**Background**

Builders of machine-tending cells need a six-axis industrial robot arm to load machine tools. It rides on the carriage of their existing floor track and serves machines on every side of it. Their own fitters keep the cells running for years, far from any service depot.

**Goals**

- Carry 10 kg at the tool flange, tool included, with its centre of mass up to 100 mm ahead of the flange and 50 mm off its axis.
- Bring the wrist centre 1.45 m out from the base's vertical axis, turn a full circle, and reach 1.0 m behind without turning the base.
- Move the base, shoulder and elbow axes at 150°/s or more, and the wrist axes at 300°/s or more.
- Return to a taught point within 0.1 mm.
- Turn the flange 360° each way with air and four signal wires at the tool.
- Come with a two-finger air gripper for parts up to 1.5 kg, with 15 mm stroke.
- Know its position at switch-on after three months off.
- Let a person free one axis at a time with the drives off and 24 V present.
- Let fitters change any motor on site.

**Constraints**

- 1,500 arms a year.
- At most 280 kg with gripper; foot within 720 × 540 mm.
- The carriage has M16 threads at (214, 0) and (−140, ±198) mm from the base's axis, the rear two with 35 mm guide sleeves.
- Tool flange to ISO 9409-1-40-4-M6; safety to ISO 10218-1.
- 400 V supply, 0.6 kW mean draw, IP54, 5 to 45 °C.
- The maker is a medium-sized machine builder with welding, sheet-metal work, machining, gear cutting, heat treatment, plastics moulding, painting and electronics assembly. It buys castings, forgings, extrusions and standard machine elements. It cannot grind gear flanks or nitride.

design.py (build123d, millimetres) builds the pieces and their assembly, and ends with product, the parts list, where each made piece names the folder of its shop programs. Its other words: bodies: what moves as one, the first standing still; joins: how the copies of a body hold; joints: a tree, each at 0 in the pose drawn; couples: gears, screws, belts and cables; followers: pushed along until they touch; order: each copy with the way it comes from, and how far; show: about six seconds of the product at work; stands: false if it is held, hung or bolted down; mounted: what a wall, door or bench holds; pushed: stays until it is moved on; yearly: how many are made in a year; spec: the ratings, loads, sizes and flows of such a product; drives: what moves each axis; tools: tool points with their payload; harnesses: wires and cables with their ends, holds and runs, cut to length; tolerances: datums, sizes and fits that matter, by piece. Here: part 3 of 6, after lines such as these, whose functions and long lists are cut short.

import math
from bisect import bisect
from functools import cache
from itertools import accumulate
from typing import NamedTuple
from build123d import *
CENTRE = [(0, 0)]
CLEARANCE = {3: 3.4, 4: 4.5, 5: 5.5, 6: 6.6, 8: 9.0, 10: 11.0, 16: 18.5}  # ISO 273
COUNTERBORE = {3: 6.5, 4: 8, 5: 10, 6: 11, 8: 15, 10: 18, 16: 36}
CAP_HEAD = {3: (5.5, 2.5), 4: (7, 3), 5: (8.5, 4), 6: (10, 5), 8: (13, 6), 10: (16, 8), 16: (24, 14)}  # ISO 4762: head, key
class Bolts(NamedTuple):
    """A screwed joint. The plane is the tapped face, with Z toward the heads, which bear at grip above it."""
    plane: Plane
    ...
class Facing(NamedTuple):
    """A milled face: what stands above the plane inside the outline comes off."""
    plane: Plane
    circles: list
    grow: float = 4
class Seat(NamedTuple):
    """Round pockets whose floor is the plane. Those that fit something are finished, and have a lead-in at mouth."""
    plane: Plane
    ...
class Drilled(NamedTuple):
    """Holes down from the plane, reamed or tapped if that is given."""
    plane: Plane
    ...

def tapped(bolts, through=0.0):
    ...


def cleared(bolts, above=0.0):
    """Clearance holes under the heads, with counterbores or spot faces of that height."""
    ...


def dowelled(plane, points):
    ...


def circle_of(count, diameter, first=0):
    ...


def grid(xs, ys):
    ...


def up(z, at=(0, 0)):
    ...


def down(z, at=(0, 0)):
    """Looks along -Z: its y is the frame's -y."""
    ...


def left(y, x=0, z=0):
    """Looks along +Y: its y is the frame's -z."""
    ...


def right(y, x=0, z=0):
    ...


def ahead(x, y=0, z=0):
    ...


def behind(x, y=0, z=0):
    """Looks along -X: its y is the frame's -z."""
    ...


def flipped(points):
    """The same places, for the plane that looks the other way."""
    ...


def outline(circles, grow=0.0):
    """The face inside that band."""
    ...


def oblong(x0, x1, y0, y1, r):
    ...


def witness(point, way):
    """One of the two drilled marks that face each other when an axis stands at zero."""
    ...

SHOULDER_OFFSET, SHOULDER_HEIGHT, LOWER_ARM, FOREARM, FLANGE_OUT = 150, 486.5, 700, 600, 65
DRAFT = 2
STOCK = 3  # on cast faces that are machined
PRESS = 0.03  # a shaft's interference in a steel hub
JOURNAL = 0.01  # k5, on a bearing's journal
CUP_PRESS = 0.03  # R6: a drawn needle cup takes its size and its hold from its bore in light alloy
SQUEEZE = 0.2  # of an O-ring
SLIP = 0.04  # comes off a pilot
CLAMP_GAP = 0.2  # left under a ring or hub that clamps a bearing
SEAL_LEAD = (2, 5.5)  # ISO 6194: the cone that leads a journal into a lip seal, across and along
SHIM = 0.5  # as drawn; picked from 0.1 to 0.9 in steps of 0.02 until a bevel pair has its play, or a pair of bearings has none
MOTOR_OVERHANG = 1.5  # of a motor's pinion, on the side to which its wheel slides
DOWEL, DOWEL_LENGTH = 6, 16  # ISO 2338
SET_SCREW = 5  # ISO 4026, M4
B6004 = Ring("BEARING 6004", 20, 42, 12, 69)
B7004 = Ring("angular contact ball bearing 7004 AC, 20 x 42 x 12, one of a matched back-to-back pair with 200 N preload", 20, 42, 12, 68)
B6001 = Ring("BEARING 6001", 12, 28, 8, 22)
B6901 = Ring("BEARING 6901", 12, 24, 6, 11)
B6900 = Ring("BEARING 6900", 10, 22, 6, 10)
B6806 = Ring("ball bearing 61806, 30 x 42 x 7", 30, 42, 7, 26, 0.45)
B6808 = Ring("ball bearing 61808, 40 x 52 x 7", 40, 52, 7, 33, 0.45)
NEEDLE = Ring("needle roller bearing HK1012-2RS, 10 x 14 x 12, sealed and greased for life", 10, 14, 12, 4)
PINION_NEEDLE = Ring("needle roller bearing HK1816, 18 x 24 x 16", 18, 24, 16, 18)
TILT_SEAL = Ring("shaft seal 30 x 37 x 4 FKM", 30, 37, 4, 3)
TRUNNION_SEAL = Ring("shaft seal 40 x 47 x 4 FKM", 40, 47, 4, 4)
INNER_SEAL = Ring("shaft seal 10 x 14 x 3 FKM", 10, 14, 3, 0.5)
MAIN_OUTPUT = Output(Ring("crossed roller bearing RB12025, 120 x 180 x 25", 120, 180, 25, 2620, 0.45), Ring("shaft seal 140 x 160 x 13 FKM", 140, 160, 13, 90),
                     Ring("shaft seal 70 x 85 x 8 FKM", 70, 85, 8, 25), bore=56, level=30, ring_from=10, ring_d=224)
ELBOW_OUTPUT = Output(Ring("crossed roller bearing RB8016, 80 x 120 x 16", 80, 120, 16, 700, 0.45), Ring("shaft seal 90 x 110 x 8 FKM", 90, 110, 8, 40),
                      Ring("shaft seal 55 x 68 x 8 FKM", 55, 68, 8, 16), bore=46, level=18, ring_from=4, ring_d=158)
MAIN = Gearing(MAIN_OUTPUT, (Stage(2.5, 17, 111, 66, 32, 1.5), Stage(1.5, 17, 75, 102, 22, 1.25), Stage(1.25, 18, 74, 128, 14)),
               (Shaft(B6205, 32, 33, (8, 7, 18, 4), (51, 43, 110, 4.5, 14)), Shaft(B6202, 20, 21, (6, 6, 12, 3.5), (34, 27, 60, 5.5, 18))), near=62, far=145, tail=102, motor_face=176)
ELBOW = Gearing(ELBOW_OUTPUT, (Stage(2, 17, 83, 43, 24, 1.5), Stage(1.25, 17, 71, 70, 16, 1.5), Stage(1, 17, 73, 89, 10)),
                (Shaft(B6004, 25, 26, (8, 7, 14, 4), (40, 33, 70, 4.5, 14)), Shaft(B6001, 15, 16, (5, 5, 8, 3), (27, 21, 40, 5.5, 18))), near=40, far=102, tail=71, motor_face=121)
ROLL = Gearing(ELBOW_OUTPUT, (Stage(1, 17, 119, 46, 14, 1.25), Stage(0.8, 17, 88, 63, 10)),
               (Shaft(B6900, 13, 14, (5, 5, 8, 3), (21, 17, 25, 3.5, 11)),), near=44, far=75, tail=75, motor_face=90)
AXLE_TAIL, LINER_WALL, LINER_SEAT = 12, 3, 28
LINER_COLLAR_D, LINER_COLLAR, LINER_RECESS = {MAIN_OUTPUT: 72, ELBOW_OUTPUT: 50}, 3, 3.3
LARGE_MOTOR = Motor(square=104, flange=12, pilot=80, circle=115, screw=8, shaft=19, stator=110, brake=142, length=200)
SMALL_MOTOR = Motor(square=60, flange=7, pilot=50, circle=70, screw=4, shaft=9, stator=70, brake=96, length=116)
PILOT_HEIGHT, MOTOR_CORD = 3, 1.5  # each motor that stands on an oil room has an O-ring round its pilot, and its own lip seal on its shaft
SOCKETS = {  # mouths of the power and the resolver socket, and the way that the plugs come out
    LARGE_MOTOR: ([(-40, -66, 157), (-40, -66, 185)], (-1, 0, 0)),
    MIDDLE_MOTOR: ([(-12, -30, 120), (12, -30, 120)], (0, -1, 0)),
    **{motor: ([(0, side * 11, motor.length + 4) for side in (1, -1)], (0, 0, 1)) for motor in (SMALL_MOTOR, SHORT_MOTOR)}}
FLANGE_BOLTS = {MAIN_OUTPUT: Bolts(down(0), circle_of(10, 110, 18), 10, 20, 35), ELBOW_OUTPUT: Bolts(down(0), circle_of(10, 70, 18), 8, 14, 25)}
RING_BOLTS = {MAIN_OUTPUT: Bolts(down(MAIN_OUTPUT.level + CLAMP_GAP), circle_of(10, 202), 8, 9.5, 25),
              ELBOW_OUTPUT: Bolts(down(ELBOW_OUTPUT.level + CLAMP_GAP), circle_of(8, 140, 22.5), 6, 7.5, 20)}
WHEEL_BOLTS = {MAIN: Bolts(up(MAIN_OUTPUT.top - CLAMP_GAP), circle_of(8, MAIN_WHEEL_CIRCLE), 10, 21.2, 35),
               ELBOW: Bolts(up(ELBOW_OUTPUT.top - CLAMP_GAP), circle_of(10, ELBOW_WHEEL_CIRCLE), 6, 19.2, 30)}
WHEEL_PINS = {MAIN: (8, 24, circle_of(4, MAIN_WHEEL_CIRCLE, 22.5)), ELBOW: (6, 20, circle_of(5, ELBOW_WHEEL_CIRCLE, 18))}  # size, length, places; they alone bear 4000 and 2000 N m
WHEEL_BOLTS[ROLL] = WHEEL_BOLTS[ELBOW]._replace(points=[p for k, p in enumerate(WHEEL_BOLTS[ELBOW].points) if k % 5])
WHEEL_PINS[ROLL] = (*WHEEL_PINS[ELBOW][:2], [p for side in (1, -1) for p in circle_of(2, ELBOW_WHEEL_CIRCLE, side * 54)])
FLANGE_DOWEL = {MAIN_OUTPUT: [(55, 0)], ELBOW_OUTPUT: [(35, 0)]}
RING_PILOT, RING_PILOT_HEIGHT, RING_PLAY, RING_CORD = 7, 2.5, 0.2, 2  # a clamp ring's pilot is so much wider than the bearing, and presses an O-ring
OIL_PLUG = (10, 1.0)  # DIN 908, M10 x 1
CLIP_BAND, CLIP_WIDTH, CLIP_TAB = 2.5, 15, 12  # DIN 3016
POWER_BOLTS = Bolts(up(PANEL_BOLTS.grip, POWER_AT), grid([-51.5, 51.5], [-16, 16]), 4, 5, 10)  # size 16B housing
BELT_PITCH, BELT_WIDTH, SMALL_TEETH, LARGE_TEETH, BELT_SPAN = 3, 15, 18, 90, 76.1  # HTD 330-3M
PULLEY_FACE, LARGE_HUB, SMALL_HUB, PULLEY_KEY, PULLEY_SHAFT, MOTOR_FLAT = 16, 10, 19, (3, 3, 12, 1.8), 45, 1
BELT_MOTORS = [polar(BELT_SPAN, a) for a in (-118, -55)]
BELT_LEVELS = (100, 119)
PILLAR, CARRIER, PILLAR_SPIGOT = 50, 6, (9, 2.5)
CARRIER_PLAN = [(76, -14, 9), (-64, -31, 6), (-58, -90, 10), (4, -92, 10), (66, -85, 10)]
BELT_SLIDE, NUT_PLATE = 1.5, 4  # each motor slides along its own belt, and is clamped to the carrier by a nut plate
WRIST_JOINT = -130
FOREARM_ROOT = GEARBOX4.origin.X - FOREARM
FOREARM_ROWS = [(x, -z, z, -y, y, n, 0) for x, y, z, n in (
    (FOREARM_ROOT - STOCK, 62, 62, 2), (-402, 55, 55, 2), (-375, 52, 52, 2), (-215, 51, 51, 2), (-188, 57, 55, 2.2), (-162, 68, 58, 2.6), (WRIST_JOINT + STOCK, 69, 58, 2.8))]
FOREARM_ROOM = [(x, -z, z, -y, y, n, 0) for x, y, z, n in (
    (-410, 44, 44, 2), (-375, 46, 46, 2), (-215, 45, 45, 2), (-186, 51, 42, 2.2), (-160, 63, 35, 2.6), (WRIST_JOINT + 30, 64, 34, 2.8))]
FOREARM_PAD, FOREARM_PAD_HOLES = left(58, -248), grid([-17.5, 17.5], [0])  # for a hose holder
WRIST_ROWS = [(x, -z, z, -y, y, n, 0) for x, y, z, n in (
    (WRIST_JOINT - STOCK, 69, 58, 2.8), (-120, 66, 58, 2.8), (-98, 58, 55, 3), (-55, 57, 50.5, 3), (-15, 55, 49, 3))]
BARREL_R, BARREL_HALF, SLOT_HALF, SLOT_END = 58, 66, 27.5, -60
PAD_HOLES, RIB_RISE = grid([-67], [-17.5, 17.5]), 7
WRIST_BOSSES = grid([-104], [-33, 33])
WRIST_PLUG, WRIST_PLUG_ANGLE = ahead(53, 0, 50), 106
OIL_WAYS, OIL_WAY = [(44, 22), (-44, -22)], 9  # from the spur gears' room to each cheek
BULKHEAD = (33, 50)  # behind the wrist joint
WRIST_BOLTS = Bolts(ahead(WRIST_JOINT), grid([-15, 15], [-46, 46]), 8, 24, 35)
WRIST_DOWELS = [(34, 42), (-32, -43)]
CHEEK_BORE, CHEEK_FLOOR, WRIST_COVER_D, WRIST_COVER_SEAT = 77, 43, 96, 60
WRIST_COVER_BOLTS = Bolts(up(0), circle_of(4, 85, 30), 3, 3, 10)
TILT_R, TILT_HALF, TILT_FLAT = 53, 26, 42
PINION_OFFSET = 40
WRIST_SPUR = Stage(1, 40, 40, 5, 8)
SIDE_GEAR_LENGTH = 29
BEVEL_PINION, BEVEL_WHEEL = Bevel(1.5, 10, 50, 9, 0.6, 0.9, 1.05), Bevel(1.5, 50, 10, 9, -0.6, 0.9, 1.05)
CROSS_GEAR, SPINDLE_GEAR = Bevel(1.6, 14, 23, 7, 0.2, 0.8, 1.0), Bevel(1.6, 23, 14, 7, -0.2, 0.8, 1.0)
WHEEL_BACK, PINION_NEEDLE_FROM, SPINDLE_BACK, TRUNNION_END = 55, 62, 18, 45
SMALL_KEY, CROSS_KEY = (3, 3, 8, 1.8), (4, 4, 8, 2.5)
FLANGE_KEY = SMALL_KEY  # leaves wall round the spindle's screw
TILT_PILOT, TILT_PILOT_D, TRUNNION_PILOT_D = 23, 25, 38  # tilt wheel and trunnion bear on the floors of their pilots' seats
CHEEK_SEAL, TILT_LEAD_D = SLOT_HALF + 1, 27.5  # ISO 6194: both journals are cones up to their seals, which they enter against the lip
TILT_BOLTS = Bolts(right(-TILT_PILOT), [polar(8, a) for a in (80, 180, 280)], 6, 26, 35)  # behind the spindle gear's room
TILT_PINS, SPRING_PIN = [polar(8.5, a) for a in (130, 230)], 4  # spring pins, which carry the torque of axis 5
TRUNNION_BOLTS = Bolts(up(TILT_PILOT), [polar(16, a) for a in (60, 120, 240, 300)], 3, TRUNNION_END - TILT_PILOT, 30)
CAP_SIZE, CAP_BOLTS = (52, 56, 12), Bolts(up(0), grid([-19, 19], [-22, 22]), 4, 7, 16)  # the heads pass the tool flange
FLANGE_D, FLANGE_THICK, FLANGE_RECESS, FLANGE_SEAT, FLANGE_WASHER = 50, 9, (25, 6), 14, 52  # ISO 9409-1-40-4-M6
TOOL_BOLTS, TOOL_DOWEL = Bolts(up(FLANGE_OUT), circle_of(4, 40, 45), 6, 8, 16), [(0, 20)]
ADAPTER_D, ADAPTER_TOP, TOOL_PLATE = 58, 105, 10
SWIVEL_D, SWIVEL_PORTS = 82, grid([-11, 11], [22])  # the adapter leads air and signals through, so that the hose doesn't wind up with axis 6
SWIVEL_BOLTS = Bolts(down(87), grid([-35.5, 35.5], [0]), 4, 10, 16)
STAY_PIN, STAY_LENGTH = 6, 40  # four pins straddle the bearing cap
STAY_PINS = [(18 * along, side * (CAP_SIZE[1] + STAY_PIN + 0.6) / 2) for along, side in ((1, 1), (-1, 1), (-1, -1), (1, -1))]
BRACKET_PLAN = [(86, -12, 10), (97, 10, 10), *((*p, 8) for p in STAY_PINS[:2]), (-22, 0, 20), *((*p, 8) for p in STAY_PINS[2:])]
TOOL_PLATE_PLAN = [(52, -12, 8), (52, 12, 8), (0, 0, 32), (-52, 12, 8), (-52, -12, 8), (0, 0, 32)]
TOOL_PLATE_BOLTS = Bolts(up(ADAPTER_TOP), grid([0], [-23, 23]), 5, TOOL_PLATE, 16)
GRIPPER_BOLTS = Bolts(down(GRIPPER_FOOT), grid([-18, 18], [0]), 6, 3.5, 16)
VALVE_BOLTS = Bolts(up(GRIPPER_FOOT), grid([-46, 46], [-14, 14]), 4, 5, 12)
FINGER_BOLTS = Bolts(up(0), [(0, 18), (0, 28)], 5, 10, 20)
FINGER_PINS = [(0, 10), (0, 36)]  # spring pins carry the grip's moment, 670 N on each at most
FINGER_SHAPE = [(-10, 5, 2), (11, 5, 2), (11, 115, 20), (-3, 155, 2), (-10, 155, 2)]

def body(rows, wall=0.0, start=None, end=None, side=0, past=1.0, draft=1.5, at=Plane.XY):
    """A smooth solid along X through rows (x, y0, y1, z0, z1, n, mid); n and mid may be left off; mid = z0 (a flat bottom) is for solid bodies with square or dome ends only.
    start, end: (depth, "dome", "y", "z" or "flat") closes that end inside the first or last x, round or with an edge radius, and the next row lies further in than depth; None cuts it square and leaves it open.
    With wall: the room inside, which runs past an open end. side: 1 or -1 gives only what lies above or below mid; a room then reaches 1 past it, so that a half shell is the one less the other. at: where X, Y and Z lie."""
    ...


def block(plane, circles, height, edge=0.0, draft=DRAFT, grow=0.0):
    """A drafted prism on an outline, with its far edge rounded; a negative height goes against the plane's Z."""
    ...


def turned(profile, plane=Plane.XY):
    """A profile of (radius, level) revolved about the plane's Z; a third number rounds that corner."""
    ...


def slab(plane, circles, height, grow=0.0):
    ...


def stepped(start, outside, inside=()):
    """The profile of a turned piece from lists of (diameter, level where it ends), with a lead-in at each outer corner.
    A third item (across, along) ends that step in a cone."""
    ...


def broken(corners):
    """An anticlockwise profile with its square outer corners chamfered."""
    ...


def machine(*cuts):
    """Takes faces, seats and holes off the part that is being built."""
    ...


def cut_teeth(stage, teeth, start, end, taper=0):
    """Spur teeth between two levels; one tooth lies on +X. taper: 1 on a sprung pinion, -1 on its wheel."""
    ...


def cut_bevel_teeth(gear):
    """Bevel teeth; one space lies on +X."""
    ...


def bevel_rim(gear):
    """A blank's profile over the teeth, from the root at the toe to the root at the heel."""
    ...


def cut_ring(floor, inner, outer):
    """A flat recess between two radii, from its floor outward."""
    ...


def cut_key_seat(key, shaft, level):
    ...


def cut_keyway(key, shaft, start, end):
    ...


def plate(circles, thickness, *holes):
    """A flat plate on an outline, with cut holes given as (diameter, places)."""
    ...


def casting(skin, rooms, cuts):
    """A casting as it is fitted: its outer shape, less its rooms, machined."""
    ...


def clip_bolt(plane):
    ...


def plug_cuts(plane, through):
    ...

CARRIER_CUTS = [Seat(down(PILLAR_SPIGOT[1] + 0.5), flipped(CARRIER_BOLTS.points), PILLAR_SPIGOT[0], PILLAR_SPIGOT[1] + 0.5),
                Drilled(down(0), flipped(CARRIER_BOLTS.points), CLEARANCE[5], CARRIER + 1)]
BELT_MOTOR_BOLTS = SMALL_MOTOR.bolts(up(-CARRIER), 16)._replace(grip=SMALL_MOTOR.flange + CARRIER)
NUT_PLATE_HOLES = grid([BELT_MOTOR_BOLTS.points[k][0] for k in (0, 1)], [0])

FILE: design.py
NUT_PLATE_CUTS = [tapped(Bolts(up(NUT_PLATE), NUT_PLATE_HOLES, SMALL_MOTOR.screw, 0, 0), NUT_PLATE)]


def make_motor_carrier(machined=True):
    with BuildPart() as part:
        with BuildSketch():
            add(outline(CARRIER_PLAN))
            for x, y in BELT_MOTORS:
                for d, points in ((SMALL_MOTOR.pilot + 0.3, CENTRE), (CLEARANCE[SMALL_MOTOR.screw], BELT_MOTOR_BOLTS.points)):
                    with Locations(*[(x + u, y + v) for u, v in points]):
                        SlotCenterToCenter(2 * BELT_SLIDE, d, math.degrees(math.atan2(y, x)), mode=Mode.SUBTRACT)
        extrude(amount=CARRIER)
        if machined:
            machine(*CARRIER_CUTS)
    return part.part


def make_nut_plate(machined=True):
    with BuildPart() as part:
        add(plate([(*p, 5) for p in NUT_PLATE_HOLES], NUT_PLATE))
        if machined:
            machine(*NUT_PLATE_CUTS)
    return part.part


PILLAR_PROFILE = stepped(-PILLAR_SPIGOT[1], [(PILLAR_SPIGOT[0] - 0.1, 0), (12, PILLAR), (PILLAR_SPIGOT[0] - 0.1, PILLAR + PILLAR_SPIGOT[1])], [(CLEARANCE[5], PILLAR + PILLAR_SPIGOT[1])])


def make_pillar():
    return turned(PILLAR_PROFILE)


# ---------------------------------------------------------------- the spur trains, in their gearbox's frame

def axle_steps(gearing, end):
    output = gearing.output
    lead = output.level - output.ring_from - 3 - 0.9 * output.seal.width - 0.3
    return [(output.seal.bore - SLIP, output.level, (SEAL_LEAD[0], lead)), (output.bearing.bore + JOURNAL, output.top - CLAMP_GAP), (output.tail_seal.bore - SLIP, end, SEAL_LEAD)]


def axle_profile(gearing):
    bore, end = gearing.output.bore, gearing.tail + AXLE_TAIL
    return stepped(0, axle_steps(gearing, end), [(LINER_COLLAR_D[gearing.output] + 1, LINER_RECESS), (bore, end)])


def wheel_seat_cuts(gearing):
    d, length, places = WHEEL_PINS[gearing]
    return [tapped(WHEEL_BOLTS[gearing]), Drilled(WHEEL_BOLTS[gearing].plane, places, d, length / 2)]


def wheel_hub_cuts(gearing):
    bolts, (d, _, places) = WHEEL_BOLTS[gearing], WHEEL_PINS[gearing]
    return [*cleared(bolts), Drilled(bolts.plane.offset(bolts.grip), places, d, bolts.grip + 1)]


def axle_cuts(gearing):
    return [tapped(FLANGE_BOLTS[gearing.output]), dowelled(down(0), FLANGE_DOWEL[gearing.output]), *wheel_seat_cuts(gearing)]


def liner_profile(gearing):
    """The sleeve that keeps the harness off an axle's bore and off the hub of the link that it is screwed to."""
    bore, start, end = gearing.output.bore / 2, -FLANGE_BOLTS[gearing.output].grip - 3, gearing.tail + AXLE_TAIL + 1
    inside, seat, collar, face = bore - LINER_WALL, bore + 0.04, LINER_COLLAR_D[gearing.output] / 2, LINER_RECESS - LINER_COLLAR
    return [(inside + 1.2, start), (bore - 0.8, start), (bore - 0.8, face), (collar, face), (collar, LINER_RECESS), (seat, LINER_RECESS),
            (seat, LINER_RECESS + LINER_SEAT), (bore - 0.2, LINER_RECESS + LINER_SEAT + 4), (bore - 0.2, end - 1), (bore - 0.5, end),
            (inside + 2, end), (inside + 0.8, end - 2), (inside, end - 6), (inside, start + 3)]


def make_main_cable_liner():
    return turned(liner_profile(MAIN))


def make_elbow_cable_liner():
    return turned(liner_profile(ELBOW))


def turned_piece(profile, *cuts):
    with BuildPart() as part:
        add(turned(profile))
        machine(*cuts)
    return part.part


def make_main_axle():
    return turned_piece(axle_profile(MAIN), *axle_cuts(MAIN))


def make_elbow_axle():
    return turned_piece(axle_profile(ELBOW), *axle_cuts(ELBOW))


def clamp_ring_profile(output):
    end, bearing = output.level + RING_PILOT_HEIGHT, output.bearing.outside
    return stepped(output.ring_from, [(output.ring_d, output.level), (bearing + RING_PILOT - RING_PLAY, end)],
                   [(output.seal.bore + 3, output.ring_from + 3), (output.seal.outside, output.level), (bearing + 1, end)])


def make_main_clamp_ring():
    return turned_piece(clamp_ring_profile(MAIN_OUTPUT), *cleared(RING_BOLTS[MAIN_OUTPUT], 12))


def make_elbow_clamp_ring():
    return turned_piece(clamp_ring_profile(ELBOW_OUTPUT), *cleared(RING_BOLTS[ELBOW_OUTPUT], 12))


def web_level(gearing):
    """The floor of a final wheel's dish, where its screws bear."""
    return WHEEL_BOLTS[gearing].plane.origin.Z + WHEEL_BOLTS[gearing].grip


def final_wheel_profile(gearing):
    stage, output = gearing.stages[0], gearing.output
    tip = stage.module * (stage.wheel + 2)
    return stepped(output.top, [(output.seal.bore, stage.level), (tip, stage.top)],
                   [(output.tail_seal.bore, web_level(gearing)), (round(tip - 8 * stage.module - 8), stage.top)])


def final_wheel(gearing):
    stage = gearing.stages[0]
    with BuildPart() as part:
        add(turned(final_wheel_profile(gearing)))
        machine(*wheel_hub_cuts(gearing))
        cut_teeth(stage, stage.wheel, stage.level, stage.top, -1)
    return part.part


def pinion_span(gearing, k):
    return gearing.stages[k].level - 1, gearing.stages[k + 1].level


def key_level(gearing, k):
    return gearing.stages[k + 1].middle


def pinion_shaft_profile(gearing, k):
    shaft, stage = gearing.shafts[k], gearing.stages[k]
    start, end = pinion_span(gearing, k)
    return stepped(gearing.near - shaft.bearing.width, [
        (shaft.bearing.bore + JOURNAL, gearing.near), (shaft.collar, start), (stage.module * (stage.pinion + 2), end),
        (shaft.seat + PRESS, gearing.stages[k + 1].top), (shaft.collar, gearing.far), (shaft.bearing.bore + JOURNAL, gearing.far + shaft.bearing.width)])


def pinion_shaft(gearing, k):
    shaft, stage = gearing.shafts[k], gearing.stages[k]
    with BuildPart() as part:
        add(turned(pinion_shaft_profile(gearing, k)))
        cut_teeth(stage, stage.pinion, *pinion_span(gearing, k), 1)
        cut_key_seat(shaft.key, shaft.seat, key_level(gearing, k))
    return part.part


def shaft_wheel_profile(gearing, k):
    stage = gearing.stages[k + 1]
    return stepped(stage.level, [(stage.module * (stage.wheel + 2), stage.top)], [(gearing.shafts[k].seat, stage.top)])


def wheel_taper(gearing, k):
    """The wheel that the motor drives has plain teeth."""
    return -1 if k + 1 < len(gearing.shafts) else 0


def shaft_wheel(gearing, k):
    shaft, stage = gearing.shafts[k], gearing.stages[k + 1]
    with BuildPart() as part:
        add(turned(shaft_wheel_profile(gearing, k)))
        cut_keyway(shaft.key, shaft.seat, stage.level, stage.top)
        cut_teeth(stage, stage.wheel, stage.level, stage.top, wheel_taper(gearing, k))
    return part.part


def make_main_final_wheel():
    return final_wheel(MAIN)


def make_main_pinion_shaft():
    return pinion_shaft(MAIN, 0)


def make_main_second_wheel():
    return shaft_wheel(MAIN, 0)


def make_main_layshaft():
    return pinion_shaft(MAIN, 1)


def make_main_first_wheel():
    return shaft_wheel(MAIN, 1)


def make_elbow_final_wheel():
    return final_wheel(ELBOW)


def make_elbow_pinion_shaft():
    return pinion_shaft(ELBOW, 0)


def make_elbow_second_wheel():
    return shaft_wheel(ELBOW, 0)


def make_elbow_layshaft():
    return pinion_shaft(ELBOW, 1)


def make_elbow_first_wheel():
    return shaft_wheel(ELBOW, 1)


def make_roll_final_wheel():
    return final_wheel(ROLL)


def make_roll_pinion_shaft():
    return pinion_shaft(ROLL, 0)


def make_roll_first_wheel():
    return shaft_wheel(ROLL, 0)


# ---------------------------------------------------------------- forearm and its shafts

ROOT, SHAFT_FRAME = behind(FOREARM_ROOT), behind(WRIST_JOINT)
TAIL_END, TAIL_CORE = ROLL.tail + AXLE_TAIL + 1, 16
# Both seals of axis 4 run on hardened, plunge-ground rings, which are shrunk onto the casting on sealant
ROOT_TRACK, ROLL_JOURNAL, TAIL_TRACK = axle_steps(ROLL, TAIL_END)
TAIL_RING_FROM, TAIL_RING_BORE = 68, 50
ROOT_SEAL_RING = stepped(0, [ROOT_TRACK], [(ROLL.output.bearing.bore - PRESS, ROLL.output.level)])
TAIL_SEAL_RING = stepped(TAIL_RING_FROM, [TAIL_TRACK], [(TAIL_RING_BORE, TAIL_END)])
FOREARM_STEPS = [ROLL_JOURNAL, (TAIL_TRACK[0], TAIL_RING_FROM), (TAIL_RING_BORE + PRESS, TAIL_END)]
FOREARM_JOURNALS = stepped(-STOCK, FOREARM_STEPS, [(36, TAIL_END - B6004.width), (B6004.outside - 0.01, TAIL_END)])
WRIST_FACE = oblong(-70, 70, -60, 60, 20)


@cache
def forearm_skin():
    seat, pilot, tail = (d / 2 + STOCK for d, _ in FOREARM_STEPS)
    with BuildPart() as part:
        add(body(FOREARM_ROWS, draft=1, at=Plane.XZ))
        add(block(FOREARM_PAD.offset(-10), [(*p, 10) for p in FOREARM_PAD_HOLES], 10, edge=2, draft=8))
        add(turned([(0, 0), (seat, 0), (seat, ROLL.output.top + STOCK - 1), (pilot, ROLL.output.top + STOCK), (pilot, TAIL_RING_FROM),
                    (tail, TAIL_RING_FROM + STOCK), (tail, TAIL_END + STOCK - 1), (0, TAIL_END + STOCK)], ROOT))
    return part.part


@cache
def forearm_rooms():
    with BuildPart() as part:
        add(body(FOREARM_ROOM, draft=1, at=Plane.XZ))
        add(slab(ROOT.offset(-20), [(0, 0, TAIL_CORE)], TAIL_END + 50))
        add(turned([(14, BULKHEAD[0], 3), (80, BULKHEAD[0]), (80, BULKHEAD[1]), (14, BULKHEAD[1], 3)], SHAFT_FRAME), mode=Mode.SUBTRACT)
    return [part.part]


HUB_BEARING = BULKHEAD[0] + 1
HUB_SEAL = HUB_BEARING + B6806.width + 1 + TILT_SEAL.width
FOREARM_CUTS = [
    Facing(ahead(WRIST_JOINT), WRIST_FACE), tapped(WRIST_BOLTS), dowelled(ahead(WRIST_JOINT), WRIST_DOWELS),
    Seat(ahead(WRIST_JOINT - HUB_BEARING - B6806.width), CENTRE, B6806.outside, B6806.width + 1, B6806.width + 1),
    Seat(ahead(WRIST_JOINT - HUB_SEAL), CENTRE, TILT_SEAL.outside, TILT_SEAL.width + 1, TILT_SEAL.width + 1),
    Seat(ahead(WRIST_JOINT - BULKHEAD[1] - 1), CENTRE, TILT_SEAL.bore + 3, BULKHEAD[1] + 1 - HUB_SEAL)]
FOREARM_ROOT_CUTS = [*(cut._replace(plane=Plane(ROOT.location * cut.plane.location)) for cut in wheel_seat_cuts(ROLL)),
                     tapped(Bolts(FOREARM_PAD, FOREARM_PAD_HOLES, 6, 0, 5)), witness((FOREARM_ROOT + 6, 0, 57.5), (0.4, 0, 1))]


def make_forearm():
    with BuildPart() as part:
        add(forearm_skin())
        split(bisect_by=ROOT, keep=Keep.BOTTOM)
        add(turned(FOREARM_JOURNALS, ROOT))
        add(forearm_rooms()[0], mode=Mode.SUBTRACT)
        add(slab(ROOT.offset(-12), [(0, 0, 18)], 20), mode=Mode.SUBTRACT)
        machine(*FOREARM_CUTS, *FOREARM_ROOT_CUTS)
    return part.part


def make_root_seal_ring():
    return turned(ROOT_SEAL_RING)


def make_tail_seal_ring():
    return turned(TAIL_SEAL_RING)


# The two shafts and their gears are measured back from the wrist joint.
SHAFT_RUN = WRIST_JOINT - FOREARM_ROOT
OUTER_GEAR_FROM = SIDE_GEAR_LENGTH - WRIST_SPUR.top
OUTER_END, INNER_END = SHAFT_RUN + BELT_LEVELS[0] + PULLEY_FACE, SHAFT_RUN + BELT_LEVELS[1] + PULLEY_FACE + LARGE_HUB
NEEDLE_SEAT = NEEDLE.outside - 0.02
OUTER_SHAFT = stepped(OUTER_GEAR_FROM, [(B6004.bore + JOURNAL, OUTER_END)],
                      [(INNER_SEAL.outside, OUTER_GEAR_FROM + INNER_SEAL.width + 1), (12, OUTER_END - NEEDLE.width), (NEEDLE_SEAT, OUTER_END)])
CIRCLIP, CIRCLIP_EYES = (19, 1.2), grid([11.2], [-2.7, 2.7])  # DIN 471, 20 x 1.2
CIRCLIP_GROOVE = (CIRCLIP[0], SHAFT_RUN + TAIL_END, SHAFT_RUN + TAIL_END + CIRCLIP[1] + 0.1)
INNER_SHAFT = stepped(-B6900.width, [(NEEDLE.bore, INNER_END, (0.8, 2))])
SPUR_TIP, GEAR_NOSE, THRUST_WASHER = WRIST_SPUR.module * (WRIST_SPUR.wheel + 2), 2.5, 2.5
INNER_GEAR = stepped(0, [(13, GEAR_NOSE), (20, WRIST_SPUR.level), (SPUR_TIP, WRIST_SPUR.top)], [(NEEDLE.bore - 0.02, WRIST_SPUR.top)])
SIDE_GEAR = stepped(0, [(17, GEAR_NOSE), (22, WRIST_SPUR.level), (SPUR_TIP, WRIST_SPUR.top), (22, SIDE_GEAR_LENGTH - GEAR_NOSE), (17, SIDE_GEAR_LENGTH)],
                    [(B6001.bore - 0.01, SIDE_GEAR_LENGTH)])
# The outer gear's hub runs in the bulkhead's bearing and seal.
HUB_END, HUB_TAIL = 43, 27
OUTER_GEAR = stepped(0, [(SPUR_TIP, WRIST_SPUR.width), (34, HUB_BEARING - OUTER_GEAR_FROM),
                         (B6806.bore + JOURNAL, BULKHEAD[1] - OUTER_GEAR_FROM, ((B6806.bore + JOURNAL - HUB_TAIL) / 2, 4)), (HUB_TAIL, HUB_END)], [(B6004.bore - 0.01, HUB_END)])
OUTER_GEAR_SCREW, OUTER_FLAT = Bolts(ahead(HUB_TAIL / 2, 0, HUB_END - 4.5), CENTRE, 4, 0.5, SET_SCREW), 1
OUTER_SHAFT_CUTS = [Seat(ahead(B6004.bore / 2 - OUTER_FLAT, 0, OUTER_GEAR_FROM + OUTER_GEAR_SCREW.plane.origin.Z), CENTRE, 5, 2)]

INNER_KEY_LEVEL, PINION_KEY_LEVEL = 7, SIDE_GEAR_LENGTH / 2 - WRIST_JOINT
PULLEY_KEY_LEVELS = (OUTER_END - 18, INNER_END - 9)


def cut_groove(d, start, end):
    add(turned([(d / 2, start), (d / 2 + 5, start), (d / 2 + 5, end), (d / 2, end)]), mode=Mode.SUBTRACT)


def make_outer_shaft():
    with BuildPart() as part:
        add(turned(OUTER_SHAFT))
        cut_groove(*CIRCLIP_GROOVE)
        cut_key_seat(PULLEY_KEY, B6004.bore, PULLEY_KEY_LEVELS[0])
        machine(*OUTER_SHAFT_CUTS)
    return part.part


def make_inner_shaft():
    with BuildPart() as part:
        add(turned(INNER_SHAFT))
        cut_key_seat(SMALL_KEY, NEEDLE.bore, INNER_KEY_LEVEL)
        cut_key_seat(PULLEY_KEY, NEEDLE.bore, PULLEY_KEY_LEVELS[1])
    return part.part


def keyed_spur(profile, key, seat, length):
    with BuildPart() as part:
        add(turned(profile))
        cut_keyway(key, seat, 0, length)
        cut_teeth(WRIST_SPUR, WRIST_SPUR.wheel, WRIST_SPUR.level, WRIST_SPUR.top)
    return part.part


def make_inner_gear():
    return keyed_spur(INNER_GEAR, SMALL_KEY, NEEDLE.bore, WRIST_SPUR.top)


def make_side_gear():
    return keyed_spur(SIDE_GEAR, CROSS_KEY, B6001.bore, SIDE_GEAR_LENGTH)


def make_outer_gear():
    with BuildPart() as part:
        add(turned(OUTER_GEAR))
        machine(tapped(OUTER_GEAR_SCREW))
        cut_teeth(WRIST_SPUR, WRIST_SPUR.pinion, 0, WRIST_SPUR.width)
    return part.part


# ---------------------------------------------------------------- wrist
# One oil filling reaches from the forearm's bulkhead through both cheeks and the open bearings of the trunnion into the tilt body.
# Liquid sealant closes the wrist joint, the faces of trunnion, tilt wheel and bearing cap, and the tool flange's keyway

CHEEKS = (left(0), right(0))
CHEEK_RINGS = ((B6808, TRUNNION_SEAL), (B6806, TILT_SEAL))
# A shim lies behind the outer ring in each cheek: the right one sets the tilt wheel's mesh, the left one then takes out the end play.
CHEEK_SHOULDER = CHEEK_FLOOR - B6808.width - SHIM
WRIST_PLUGS = [Plane(cheek.location * Rot(0, 0, WRIST_PLUG_ANGLE) * WRIST_PLUG.location) for cheek in CHEEKS]


@cache
def wrist_skin():
    half = BARREL_HALF
    with BuildPart() as part:
        add(body(WRIST_ROWS, draft=DRAFT, at=Plane.XZ))
        add(turned([(0, -half), (BARREL_R - 7, -half, 2), (BARREL_R - 2, 14 - half, 20), (BARREL_R, 0),
                    (BARREL_R - 2, half - 14, 20), (BARREL_R - 7, half, 2), (0, half)], left(0)))
        for side in (cheek.offset(40) for cheek in CHEEKS):
            add(block(side, [(*p, 10) for p in PAD_HOLES], half - 42))
            add(block(side, oblong(PAD_HOLES[0][0], -40, -19, 19, 2), half - 42))
            add(block(Plane(side.location * Pos(-70, 0) * Rot(0, RIB_RISE, 0)), [(WRIST_JOINT + 71, 0, 3.5), (0, 0, 3.5)], half - 43, edge=1.5))
            add([block(side, [(*p, 6)], 17, edge=4) for p in WRIST_BOSSES])
    return part.part


@cache
def wrist_rooms():
    with BuildPart() as slot:
        add(slab(up(-BARREL_R - 10), oblong(SLOT_END, BARREL_R + 20, -SLOT_HALF, SLOT_HALF, 3), 2 * BARREL_R + 20))
        add(block(behind(SLOT_END + 1), oblong(-23, 23, -34, 34, 8), SLOT_END - WRIST_JOINT - 15, edge=5))
    return [slot.part]


def cheek_pockets():
    return [block(cheek.offset(BARREL_HALF), [(0, 0, CHEEK_BORE / 2 - STOCK)], CHEEK_FLOOR + STOCK - BARREL_HALF, edge=3, draft=3) for cheek in CHEEKS]


PINION_AXES = grid([-PINION_OFFSET, PINION_OFFSET], [0])
KEEPER_BOLTS = Bolts(SHAFT_FRAME, grid([-20, 20], [-24, 24]), 4, 2, 10)
KEEPER_PLAN = [(PINION_OFFSET, 0, 18), *((*KEEPER_BOLTS.points[k], 6) for k in (3, 1)), (-PINION_OFFSET, 0, 18), *((*KEEPER_BOLTS.points[k], 6) for k in (0, 2))]
PINION_BEARING, NEEDLE_TO = -WRIST_JOINT - B6001.width, PINION_NEEDLE_FROM + PINION_NEEDLE.width
WRIST_CUTS = [
    Facing(SHAFT_FRAME, WRIST_FACE), dowelled(SHAFT_FRAME, flipped(WRIST_DOWELS)), tapped(KEEPER_BOLTS),
    Seat(behind(-PINION_BEARING), PINION_AXES, B6001.outside, B6001.width, B6001.width),
    Seat(behind(-NEEDLE_TO), PINION_AXES, PINION_NEEDLE.outside + 0.5, PINION_BEARING - NEEDLE_TO),
    Seat(behind(-PINION_NEEDLE_FROM), PINION_AXES, PINION_NEEDLE.outside - CUP_PRESS, PINION_BEARING - PINION_NEEDLE_FROM, PINION_BEARING - PINION_NEEDLE_FROM),
    Seat(behind(-27.5), PINION_AXES, 19.5, PINION_NEEDLE_FROM - 27.5), Drilled(SHAFT_FRAME, OIL_WAYS, OIL_WAY, 104),
    Seat(SHAFT_FRAME.offset(-B6900.width), CENTRE, B6900.outside, B6900.width, B6900.width), Seat(SHAFT_FRAME.offset(-B6900.width - 1), CENTRE, B6900.outside - 6, 1),
    Drilled(SHAFT_FRAME, WRIST_BOLTS.points, CLEARANCE[8], WRIST_BOLTS.grip + 1), *(cut for plug in WRIST_PLUGS for cut in plug_cuts(plug, 16)),
    Seat(ahead(WRIST_JOINT + WRIST_BOLTS.grip), [(y, z + math.copysign(3, z)) for y, z in WRIST_BOLTS.points], 20, 150),
    *(cut for cheek, (ring, lip) in zip(CHEEKS, CHEEK_RINGS) for cut in (
        Seat(cheek.offset(WRIST_COVER_SEAT), CENTRE, WRIST_COVER_D + 1, BARREL_HALF - WRIST_COVER_SEAT),
        Seat(cheek.offset(CHEEK_FLOOR), CENTRE, CHEEK_BORE, WRIST_COVER_SEAT - CHEEK_FLOOR, WRIST_COVER_SEAT - CHEEK_FLOOR),
        Seat(cheek.offset(SLOT_HALF - 1), CENTRE, lip.outside, CHEEK_FLOOR - SLOT_HALF + 1, CHEEK_SHOULDER - SLOT_HALF + 1),
        Seat(cheek.offset(CHEEK_SHOULDER), CENTRE, ring.outside, ring.width + SHIM, ring.width + SHIM),
        tapped(WRIST_COVER_BOLTS.seen_from(cheek.offset(WRIST_COVER_SEAT))), tapped(Bolts(cheek.offset(BARREL_HALF - 2), PAD_HOLES, 6, 0, 8))))]


WRIST_MARKS = [witness((0, SLOT_HALF + 4, BARREL_R - 1), (0, 0, 1))]


def make_wrist_housing():
    return casting(wrist_skin(), [*wrist_rooms(), *cheek_pockets()], WRIST_CUTS + WRIST_MARKS)


def make_bearing_keeper():
    return plate(KEEPER_PLAN, KEEPER_BOLTS.grip, (B6001.outside - 4.5, PINION_AXES), (B6900.outside - 4, CENTRE), (CLEARANCE[4], KEEPER_BOLTS.points))


WRIST_COVER_TOP = BARREL_HALF - WRIST_COVER_SEAT + 0.5
WRIST_COVER = stepped(-4.2, [(CHEEK_BORE - SLIP, 0), (WRIST_COVER_D, WRIST_COVER_TOP)])
COVER_O_RING = (74, 1.5)
COVER_GROOVE = (CHEEK_BORE - 2 * COVER_O_RING[1] * (1 - SQUEEZE), -3, -1)
COVER_DISH = 3
COVER_RECESS = (up(WRIST_COVER_TOP - COVER_DISH), 13, 33)
WRIST_COVER_CUTS = cleared(WRIST_COVER_BOLTS, 4)


def make_wrist_cover():
    floor, inner, outer = COVER_RECESS
    with BuildPart() as part:
        add(turned(WRIST_COVER))
        cut_groove(*COVER_GROOVE)
        add(turned([(inner, 0), (outer, 0), (outer + COVER_DISH, COVER_DISH), (inner - COVER_DISH, COVER_DISH)], floor), mode=Mode.SUBTRACT)
        machine(*WRIST_COVER_CUTS)
    return part.part


WHEEL_RIM = bevel_rim(BEVEL_WHEEL)
TILT_HUB, TURN_HUB, TILT_JOURNAL = 17, 10, B6806.bore + JOURNAL
TILT_RECESS = (down(WHEEL_RIM[0][1]), TILT_HUB, WHEEL_RIM[1][0])
TURN_RECESS = (down(TRUNNION_END + TRUNNION_BOLTS.size + 0.8 - PINION_OFFSET), TURN_HUB, WHEEL_RIM[1][0])


def bevel_shaft(gear, steps):
    """The profile of a bevel gear that is cut on the end of its shaft."""
    rim = bevel_rim(gear)
    levels = [rim[-1][1], *(z for _, z in steps)]
    return broken([(0, rim[1][1]), *rim[1:], *((d / 2, z) for (d, _), *pair in zip(steps, levels, levels[1:]) for z in pair), (0, steps[-1][1])])


def bevel_disc(hub, bore):
    """The profile of a bevel wheel; its levels count from the pinion's axis."""
    rim, back = WHEEL_RIM[1:], WHEEL_BACK - PINION_OFFSET
    return broken([(bore / 2, hub[0][1]), *hub, (hub[-1][0], rim[0][1]), *rim, (rim[-1][0], back), (bore / 2, back)])


PINION_RIM, SPINDLE_RIM = bevel_rim(BEVEL_PINION), bevel_rim(SPINDLE_GEAR)
PINION_CROWN = round(PINION_RIM[2][1] * PINION_NEEDLE.bore / 2 / PINION_RIM[2][0], 2)  # from here on the tips are turned to pass the needle bearing
PINION_PROFILE = broken([(0, PINION_RIM[1][1]), PINION_RIM[1], (PINION_NEEDLE.bore / 2, PINION_CROWN), (PINION_NEEDLE.bore / 2, PINION_BEARING - SHIM),
                         *(((B6001.bore + JOURNAL) / 2, z) for z in (PINION_BEARING - SHIM, SIDE_GEAR_LENGTH - WRIST_JOINT)), (0, SIDE_GEAR_LENGTH - WRIST_JOINT)])
PINION_NECK = (12, 37.5, 41.5)  # the cutter's run-out behind the teeth
CROSS_SHAFT = bevel_shaft(CROSS_GEAR, [(16, TILT_PILOT - SHIM), (B6901.bore + JOURNAL, WHEEL_BACK)])
# The spindle's screw closes the inner rings of its bearings, which preloads them; their load centres lie 26 mm apart.
SPINDLE = bevel_shaft(SPINDLE_GEAR, [(27, SPINDLE_BACK - SHIM), (B7004.bore + JOURNAL, TILT_FLAT - CLAMP_GAP), (FLANGE_SEAT + 0.02, FLANGE_WASHER - CLAMP_GAP)])
HEAVY_WASHER = (6.4, 17, 3)  # DIN 6340; it carries the screw's force across the tool flange's bore
SPINDLE_BOLT = Bolts(up(FLANGE_WASHER - CLAMP_GAP), CENTRE, 6, HEAVY_WASHER[2] + CLAMP_GAP, 16)
LOW_HEAD = (10, 4, 4)  # DIN 7984, M6: diameter, height, key; it ends level with the floor of the tool flange's recess
SPINDLE_RECESS = Seat(down(SPINDLE_RIM[0][1]), CENTRE, 2 * SPINDLE_RIM[1][0], 3)
TILT_WHEEL = bevel_disc([(d / 2, z - PINION_OFFSET) for d, z in (
    (TILT_PILOT_D - SLIP, TILT_PILOT), (TILT_PILOT_D - SLIP, TILT_HALF + CLAMP_GAP), (TILT_LEAD_D, TILT_HALF + CLAMP_GAP), (TILT_JOURNAL, CHEEK_SEAL),
    (TILT_JOURNAL, CHEEK_FLOOR), (2 * TILT_HUB, CHEEK_FLOOR))], 0)
# Each bevel wheel has two threads to draw it off, behind the level up to which it is hardened. The turn wheel is pressed on at the bench,
# and goes in with the trunnion, whose screws pass through it
WHEEL_HOLES, WHEEL_HARD, WHEEL_REAR = 12, 11, up(WHEEL_BACK - PINION_OFFSET)
PULLER = Bolts(WHEEL_REAR, circle_of(2, 48, WHEEL_HOLES), 5, 0, 0)
PULLER_CUTS = [tapped(PULLER, WHEEL_REAR.origin.Z - WHEEL_HARD), Seat(down(WHEEL_HARD), flipped(PULLER.points), PULLER.size + 1, 6)]
TURN_WHEEL_CUTS = [*PULLER_CUTS, Drilled(WHEEL_REAR.rotated((0, 0, WHEEL_HOLES)), TRUNNION_BOLTS.points, COUNTERBORE[TRUNNION_BOLTS.size], 7)]
TILT_WHEEL_CUTS = [*cleared(TILT_BOLTS._replace(plane=up(TILT_PILOT - PINION_OFFSET)), 7), *PULLER_CUTS,
                   Drilled(down(TILT_PILOT - PINION_OFFSET), flipped(TILT_PINS), SPRING_PIN, DOWEL_LENGTH / 2 + 1)]
TURN_WHEEL = bevel_disc([(TURN_HUB, TRUNNION_END + SHIM - PINION_OFFSET)], B6901.bore - 0.01)
TRUNNION = stepped(TILT_PILOT, [(TRUNNION_PILOT_D - SLIP, CHEEK_SEAL, ((TRUNNION_PILOT_D - B6808.bore) / 2, CHEEK_SEAL - TILT_HALF)),
                                (B6808.bore - SLIP, CHEEK_FLOOR - B6808.width - 1), (B6808.bore + JOURNAL, CHEEK_FLOOR), (45, TRUNNION_END)],
                   [(B6901.outside, TILT_PILOT + B6901.width), (21, TRUNNION_END - B6901.width), (B6901.outside, TRUNNION_END)])
SLEEVE_END = TRUNNION_END - B6901.width - SHIM
SPACER_SLEEVE = stepped(TILT_PILOT + B6901.width, [(16, SLEEVE_END)], [(B6901.bore + 0.1, SLEEVE_END)])
CROSS_KEY_LEVEL, FLANGE_KEY_LEVEL = (TRUNNION_END + WHEEL_BACK) / 2, (TILT_FLAT + FLANGE_WASHER) / 2


def keyed_bevel(profile, gear, key, seat, level, *cuts):
    with BuildPart() as part:
        add(turned(profile))
        cut_bevel_teeth(gear)
        cut_key_seat(key, seat, level)
        machine(*cuts)
    return part.part


def make_bevel_pinion():
    with BuildPart() as part:
        add(turned(PINION_PROFILE))
        cut_groove(*PINION_NECK)
        cut_bevel_teeth(BEVEL_PINION)
        cut_key_seat(CROSS_KEY, B6001.bore, PINION_KEY_LEVEL)
    return part.part


def make_cross_shaft():
    return keyed_bevel(CROSS_SHAFT, CROSS_GEAR, CROSS_KEY, B6901.bore, CROSS_KEY_LEVEL)


def make_flange_spindle():
    return keyed_bevel(SPINDLE, SPINDLE_GEAR, FLANGE_KEY, FLANGE_SEAT, FLANGE_KEY_LEVEL, tapped(SPINDLE_BOLT), SPINDLE_RECESS)


def make_trunnion():
    return turned_piece(TRUNNION, *cleared(TRUNNION_BOLTS))


def make_spacer_sleeve():
    return turned(SPACER_SLEEVE)


def make_tilt_bevel_wheel():
    with BuildPart() as part:
        add(turned(TILT_WHEEL))
        cut_ring(*TILT_RECESS)
        machine(*TILT_WHEEL_CUTS)
        cut_bevel_teeth(BEVEL_WHEEL)
    return part.part


def make_turn_bevel_wheel():
    with BuildPart() as part:
        add(turned(TURN_WHEEL))
        cut_ring(*TURN_RECESS)
        machine(*TURN_WHEEL_CUTS)
        cut_keyway(CROSS_KEY, B6901.bore, TRUNNION_END - PINION_OFFSET, WHEEL_BACK - PINION_OFFSET)
        cut_bevel_teeth(BEVEL_WHEEL)
    return part.part


# The tilt body's Z lies along the tilt axis, toward the right.
TILT_BODY = stepped(-TILT_HALF, [(2 * TILT_R, TILT_HALF)])
TILT_CUTS = [
    Seat(up(TILT_PILOT), CENTRE, TILT_PILOT_D, TILT_HALF - TILT_PILOT, TILT_HALF - TILT_PILOT), tapped(TILT_BOLTS._replace(plane=up(TILT_PILOT))),
    Drilled(up(TILT_PILOT), TILT_PINS, SPRING_PIN, DOWEL_LENGTH / 2), tapped(TRUNNION_BOLTS._replace(plane=down(-TILT_PILOT))),
    Seat(down(-TILT_PILOT), CENTRE, TRUNNION_PILOT_D, TILT_HALF - TILT_PILOT, TILT_HALF - TILT_PILOT), Seat(down(-11), CENTRE, 26.5, TILT_PILOT - 11),
    Seat(ahead(SPINDLE_BACK), CENTRE, B7004.outside, TILT_FLAT - SPINDLE_BACK, TILT_FLAT - CLAMP_GAP - SPINDLE_BACK), Seat(ahead(6), CENTRE, 39, SPINDLE_BACK - 6),
    tapped(CAP_BOLTS._replace(points=[p[::-1] for p in CAP_BOLTS.points]).seen_from(ahead(TILT_FLAT - CLAMP_GAP)))]


TILT_MARKS = [witness((0, TILT_R, 4 - TILT_HALF), (0, 1, 0))]


def make_tilt_body():
    with BuildPart() as part:
        add(turned(TILT_BODY))
        split(bisect_by=ahead(TILT_FLAT - CLAMP_GAP), keep=Keep.BOTTOM)
        machine(*TILT_CUTS, *TILT_MARKS)
    return part.part


CAP_CUTS = [Seat(up(-1), CENTRE, TILT_SEAL.outside, CAP_SIZE[2] + 1, CAP_SIZE[2] + 1), *cleared(CAP_BOLTS, 6)]
CAP_MARKS = [witness((0, side * CAP_SIZE[1] / 2, CAP_SIZE[2] - 4), (0, side, 0)) for side in (1, -1)]


def make_bearing_cap(machined=True):
    width, height, thickness = CAP_SIZE
    with BuildPart() as part:
        add(plate(oblong(-width / 2, width / 2, -height / 2, height / 2, 7), thickness, (TILT_SEAL.outside - 3, CENTRE)))
        if machined:
            machine(*CAP_CUTS, *CAP_MARKS)
    return part.part


TOOL_FLANGE = stepped(TILT_FLAT, [(25, TILT_FLAT + 1), (TILT_SEAL.bore, FLANGE_OUT - FLANGE_THICK), (FLANGE_D, FLANGE_OUT)],
                      [(FLANGE_SEAT, FLANGE_WASHER), (20, FLANGE_OUT - FLANGE_RECESS[1]), (FLANGE_RECESS[0], FLANGE_OUT)])
TOOL_FLANGE_CUTS = [tapped(TOOL_BOLTS, FLANGE_THICK), Drilled(up(FLANGE_OUT), TOOL_DOWEL, DOWEL, FLANGE_THICK + 2, reamed=True)]
FLANGE_MARKS = [witness((0, -FLANGE_D / 2, FLANGE_OUT - FLANGE_THICK / 2), (0, -1, 0))]


def make_tool_flange():
    with BuildPart() as part:
        add(turned(TOOL_FLANGE))
        cut_keyway(FLANGE_KEY, FLANGE_SEAT, TILT_FLAT, FLANGE_WASHER)
        machine(*TOOL_FLANGE_CUTS, *FLANGE_MARKS)
    return part.part


# ---------------------------------------------------------------- gripper

TOOL_PLATE_CUTS = [*cleared(GRIPPER_BOLTS._replace(plane=down(TOOL_PLATE)), 7), tapped(VALVE_BOLTS._replace(plane=up(TOOL_PLATE)), TOOL_PLATE),
                   Drilled(up(TOOL_PLATE), SWIVEL_PORTS, 11, TOOL_PLATE + 1), *cleared(TOOL_PLATE_BOLTS._replace(plane=up(0)))]
BRACKET = SWIVEL_BOLTS.grip
BRACKET_CUTS = [Drilled(up(BRACKET), SWIVEL_BOLTS.points, CLEARANCE[4], BRACKET + 1), Drilled(up(BRACKET), STAY_PINS, STAY_PIN - 0.02, BRACKET + 2, reamed=True),
                tapped(clip_bolt(up(BRACKET, BRACKET_PLAN[1][:2])), BRACKET)]


def make_gripper_plate(machined=True):
    with BuildPart() as part:
        add(plate(TOOL_PLATE_PLAN, TOOL_PLATE))
        if machined:
            machine(*TOOL_PLATE_CUTS)
    return part.part


def make_hose_bracket(machined=True):
    with BuildPart() as part:
        add(plate(BRACKET_PLAN, BRACKET, (ADAPTER_D + 1, CENTRE)))
        if machined:
            machine(*BRACKET_CUTS)
    return part.part


FINGER_CUTS = [*cleared(FINGER_BOLTS), Drilled(up(FINGER_BOLTS.grip), FINGER_PINS, SPRING_PIN, FINGER_BOLTS.grip + 1)]


def make_finger(machined=True):
    with BuildPart() as part:
        with BuildSketch() as shape:
            Polygon(*[p[:2] for p in FINGER_SHAPE], align=None)
            for x, y, radius in FINGER_SHAPE:
                fillet(shape.vertices().sort_by_distance((x, y, 0))[0], radius)
        extrude(amount=FINGER_BOLTS.grip)
        if machined:
            machine(*FINGER_CUTS)
    return part.part


# ---------------------------------------------------------------- bought parts

def stack(start, *steps, bore=0.0):
    """Plain cylinders (diameter, level where each ends) along Z; a negative diameter is a hexagon's width over flats."""
    with BuildPart() as part:
        for (d, end), begin in zip(steps, [start, *(z for _, z in steps)]):
            with BuildSketch(up(begin)):
                Circle(d / 2) if d > 0 else RegularPolygon(-d / 2, 6, major_radius=False)
                if bore:
                    Circle(bore / 2, mode=Mode.SUBTRACT)
            extrude(amount=end - begin)
    return part.part


def socketed(blank, key, depth):
    with BuildPart() as part:
        add(blank)
        with BuildSketch(up(blank.bounding_box().max.Z)):
            RegularPolygon(key / 2, 6, major_radius=False)
        extrude(amount=-depth, mode=Mode.SUBTRACT)
    return part.part


def make_screw(size, length):
    head, key = CAP_HEAD[size]
    return socketed(stack(-length, (size, 0), (head, size)), key, size / 2)


def make_spindle_screw():
    head, height, key = LOW_HEAD
    return socketed(stack(-SPINDLE_BOLT.length, (SPINDLE_BOLT.size, 0), (head, height)), key, SPINDLE_BOLT.size / 2)


def make_plug():
    return socketed(stack(-8, (OIL_PLUG[0], 0), (14, 3)), 5, 5)


def make_gland(kind):
    return stack(-kind.thread, (kind.size, 0), (-kind.flats, 3.5), (kind.size, 5.5), (kind.flats + 2, kind.height - 3), (kind.size + 1, kind.height), bore=kind.bore)


def make_race(bearing, outer):
    """One ring of a bearing; the outer one carries the row of rolling elements, which runs in the inner one's track."""
    thickness, play = bearing.inner * (bearing.outside - bearing.bore) / 2, 0.03 * outer
    land, track = bearing.bore / 2 + thickness + play, bearing.bore / 2 + 0.4 * thickness + play
    near, far, rim = 0.42 * bearing.width + play, 0.58 * bearing.width - play, (bearing.outside if outer else bearing.bore) / 2
    return turned([(rim, 0), (land, 0), (land, near), (track, near), (track, far), (land, far), (land, bearing.width), (rim, bearing.width)][::-1 if outer else 1])


def make_seal(seal):
    inner, outer, width = seal.bore / 2, seal.outside / 2, seal.width
    rim = (outer - inner) / 4
    return turned([(inner + rim, 0), (outer, 0), (outer, width), (outer - rim, width), (outer - rim, width / 4), (inner + 2 * rim, width / 4),
                   (inner + rim, 0.9 * width), (inner, 0.9 * width), (inner, 0.6 * width)])


def make_o_ring(bore, cord):
    with BuildPart() as part:
        Torus((bore + cord) / 2, cord / 2)
    return part.part


def make_key(key):
    width, height, length, _ = key
    with BuildPart() as part:
        with BuildSketch(ahead(0)):
            SlotOverall(length, width, rotation=90)
        extrude(amount=height)
    return part.part


def motor_body(motor, start, end, bore, slimmer=0):
    """A length of the motor's square body, fluted at the corners for its screws."""
    with BuildPart() as part:
        with BuildSketch(up(start)):
            RectangleRounded(motor.square - slimmer, motor.square - slimmer, motor.square / 7)
            flute = COUNTERBORE[motor.screw] / 2
            with PolarLocations(motor.circle / 2 + 15 * math.sqrt(2), 4, 45, rotate=False):
                RectangleRounded(30 + 2 * flute, 30 + 2 * flute, flute, mode=Mode.SUBTRACT)
            Circle(bore / 2, mode=Mode.SUBTRACT)
        extrude(amount=end - start)
    return part.part


def make_stator(motor):
    half = motor.square / 2
    with BuildPart() as part:
        add(plate(oblong(-half, half, -half, half, motor.square / 7), motor.flange, (CLEARANCE[motor.screw], circle_of(4, motor.circle, 45)), (motor.shaft + 0.06, CENTRE)))
        add(stack(-PILOT_HEIGHT, (motor.pilot - SLIP, 0), bore=motor.shaft + 0.06))
        add(motor_body(motor, motor.flange, motor.stator, 0.55 * motor.square + 1))
    return part.part


def make_brake(motor):
    return motor_body(motor, motor.stator, motor.brake, motor.shaft + 0.06, slimmer=2)


def make_resolver(motor):
    """The end cap with the resolver and both sockets."""
    mouths, way = SOCKETS[motor]
    with BuildPart() as part:
        if motor == LARGE_MOTOR:
            add(motor_body(motor, motor.brake, motor.length - 6, motor.shaft + 1))
            add(block(up(motor.length - 6), [(0, 0, 46)], 6, edge=3))
            add(block(right(-motor.square / 2 + 2), oblong(-31, 31, motor.brake, motor.length, 6), 32, edge=3, draft=0))
        else:
            half = round(0.33 * motor.square)
            add(block(up(motor.brake), oblong(-half, half, -half, half, 6), motor.length - motor.brake, edge=2, draft=0))
            add(stack(motor.brake, (motor.shaft + 1, motor.brake + 14)), mode=Mode.SUBTRACT)
        for mouth in mouths:
            with BuildSketch(Plane(mouth, (0, 0, 1) if way[0] else (1, 0, 0), way)):
                Circle(9) if motor == LARGE_MOTOR else Rectangle(18, 12)
            extrude(amount=-10 if motor == LARGE_MOTOR else -5)
    return part.part


def make_rotor(motor, gearing=None):
    """The rotor and its shaft, with the first pinion of a train cut on it, or with a flat for a pulley."""
    inside = [(motor.shaft, motor.flange + 0.1), (motor.shaft + 6, motor.flange + 10), (0.55 * motor.square, motor.stator - 10),
              (motor.shaft + 6, motor.stator - 0.1), (motor.shaft, motor.brake + 12)]
    if not gearing:
        with BuildPart() as part:
            add(stack(-PULLEY_SHAFT, *inside))
            add(Solid.make_box(MOTOR_FLAT, motor.shaft, PULLEY_SHAFT - 6, up(-PULLEY_SHAFT, (motor.shaft / 2 - MOTOR_FLAT, -motor.shaft / 2))), mode=Mode.SUBTRACT)
        return part.part
    stage = gearing.stages[-1]
    start, end = stage.level - MOTOR_OVERHANG - gearing.motor_face, stage.top + 1 - gearing.motor_face
    with BuildPart() as part:
        add(stack(start, (stage.module * (stage.pinion + 2), end), *inside))
        cut_teeth(stage, stage.pinion, start, end)
    return part.part


def pulley_radius(teeth):
    return teeth * BELT_PITCH / (2 * math.pi) - 0.38  # HTD 3M


def make_pulley(teeth, bore, hub_d, hub):
    """Teeth from Z = 0 up, the hub below, with tapped holes on +X and +Y; a large one has its keyway on +X."""
    with BuildPart() as part:
        with BuildSketch():
            Circle(pulley_radius(teeth))
            with PolarLocations(pulley_radius(teeth) - 0.3, teeth):
                Circle(0.95, mode=Mode.SUBTRACT)
        extrude(amount=PULLEY_FACE)
        add(stack(-hub, (hub_d, 0)))
        if teeth == SMALL_TEETH:
            add(stack(PULLEY_FACE, (hub_d, PULLEY_FACE + 1)))
        else:
            cut_keyway(PULLEY_KEY, bore, -hub, PULLEY_FACE)
        Hole(bore / 2)
        add([side * stack(bore / 2 - 1, (4, hub_d)) for side in (ahead(0, 0, -hub / 2), left(0, 0, -hub / 2))], mode=Mode.SUBTRACT)
    return part.part


def make_belt():
    wheels = [(0, 0, pulley_radius(LARGE_TEETH)), (BELT_SPAN, 0, pulley_radius(SMALL_TEETH))]
    with BuildPart() as part:  # its teeth are left off
        extrude(outline(wheels, 1.2) - outline(wheels, 0.02), BELT_WIDTH)
    return part.part


def clip_centre(bore):
    return (bore / 2 + CLIP_TAB, 0, bore / 2 + CLIP_BAND)


def make_clip(bore):
    x, _, z = clip_centre(bore)
    with BuildPart() as part:
        with BuildSketch(Plane.XZ):
            with Locations((-8, 0)):
                Rectangle(x + 8, CLIP_BAND, align=Align.MIN)
            with Locations((x, z)):
                Circle(z - 0.1)
                Circle(bore / 2, mode=Mode.SUBTRACT)
        extrude(amount=CLIP_WIDTH / 2, both=True)
        Hole(CLEARANCE[6] / 2)
    return part.part


def make_power_socket():
    with BuildPart() as part:
        add(plate(oblong(-57, 57, -22, 22, 4), POWER_BOLTS.grip, (CLEARANCE[4], POWER_BOLTS.points)))
        add(slab(up(0), oblong(-46, 46, -21, 21, 4), 28))
        add(slab(up(18), oblong(-42, 42, -17, 17, 2), 10), mode=Mode.SUBTRACT)
        add(slab(up(-14), oblong(-41, 41, -16, 16, 3), 14))
    return part.part
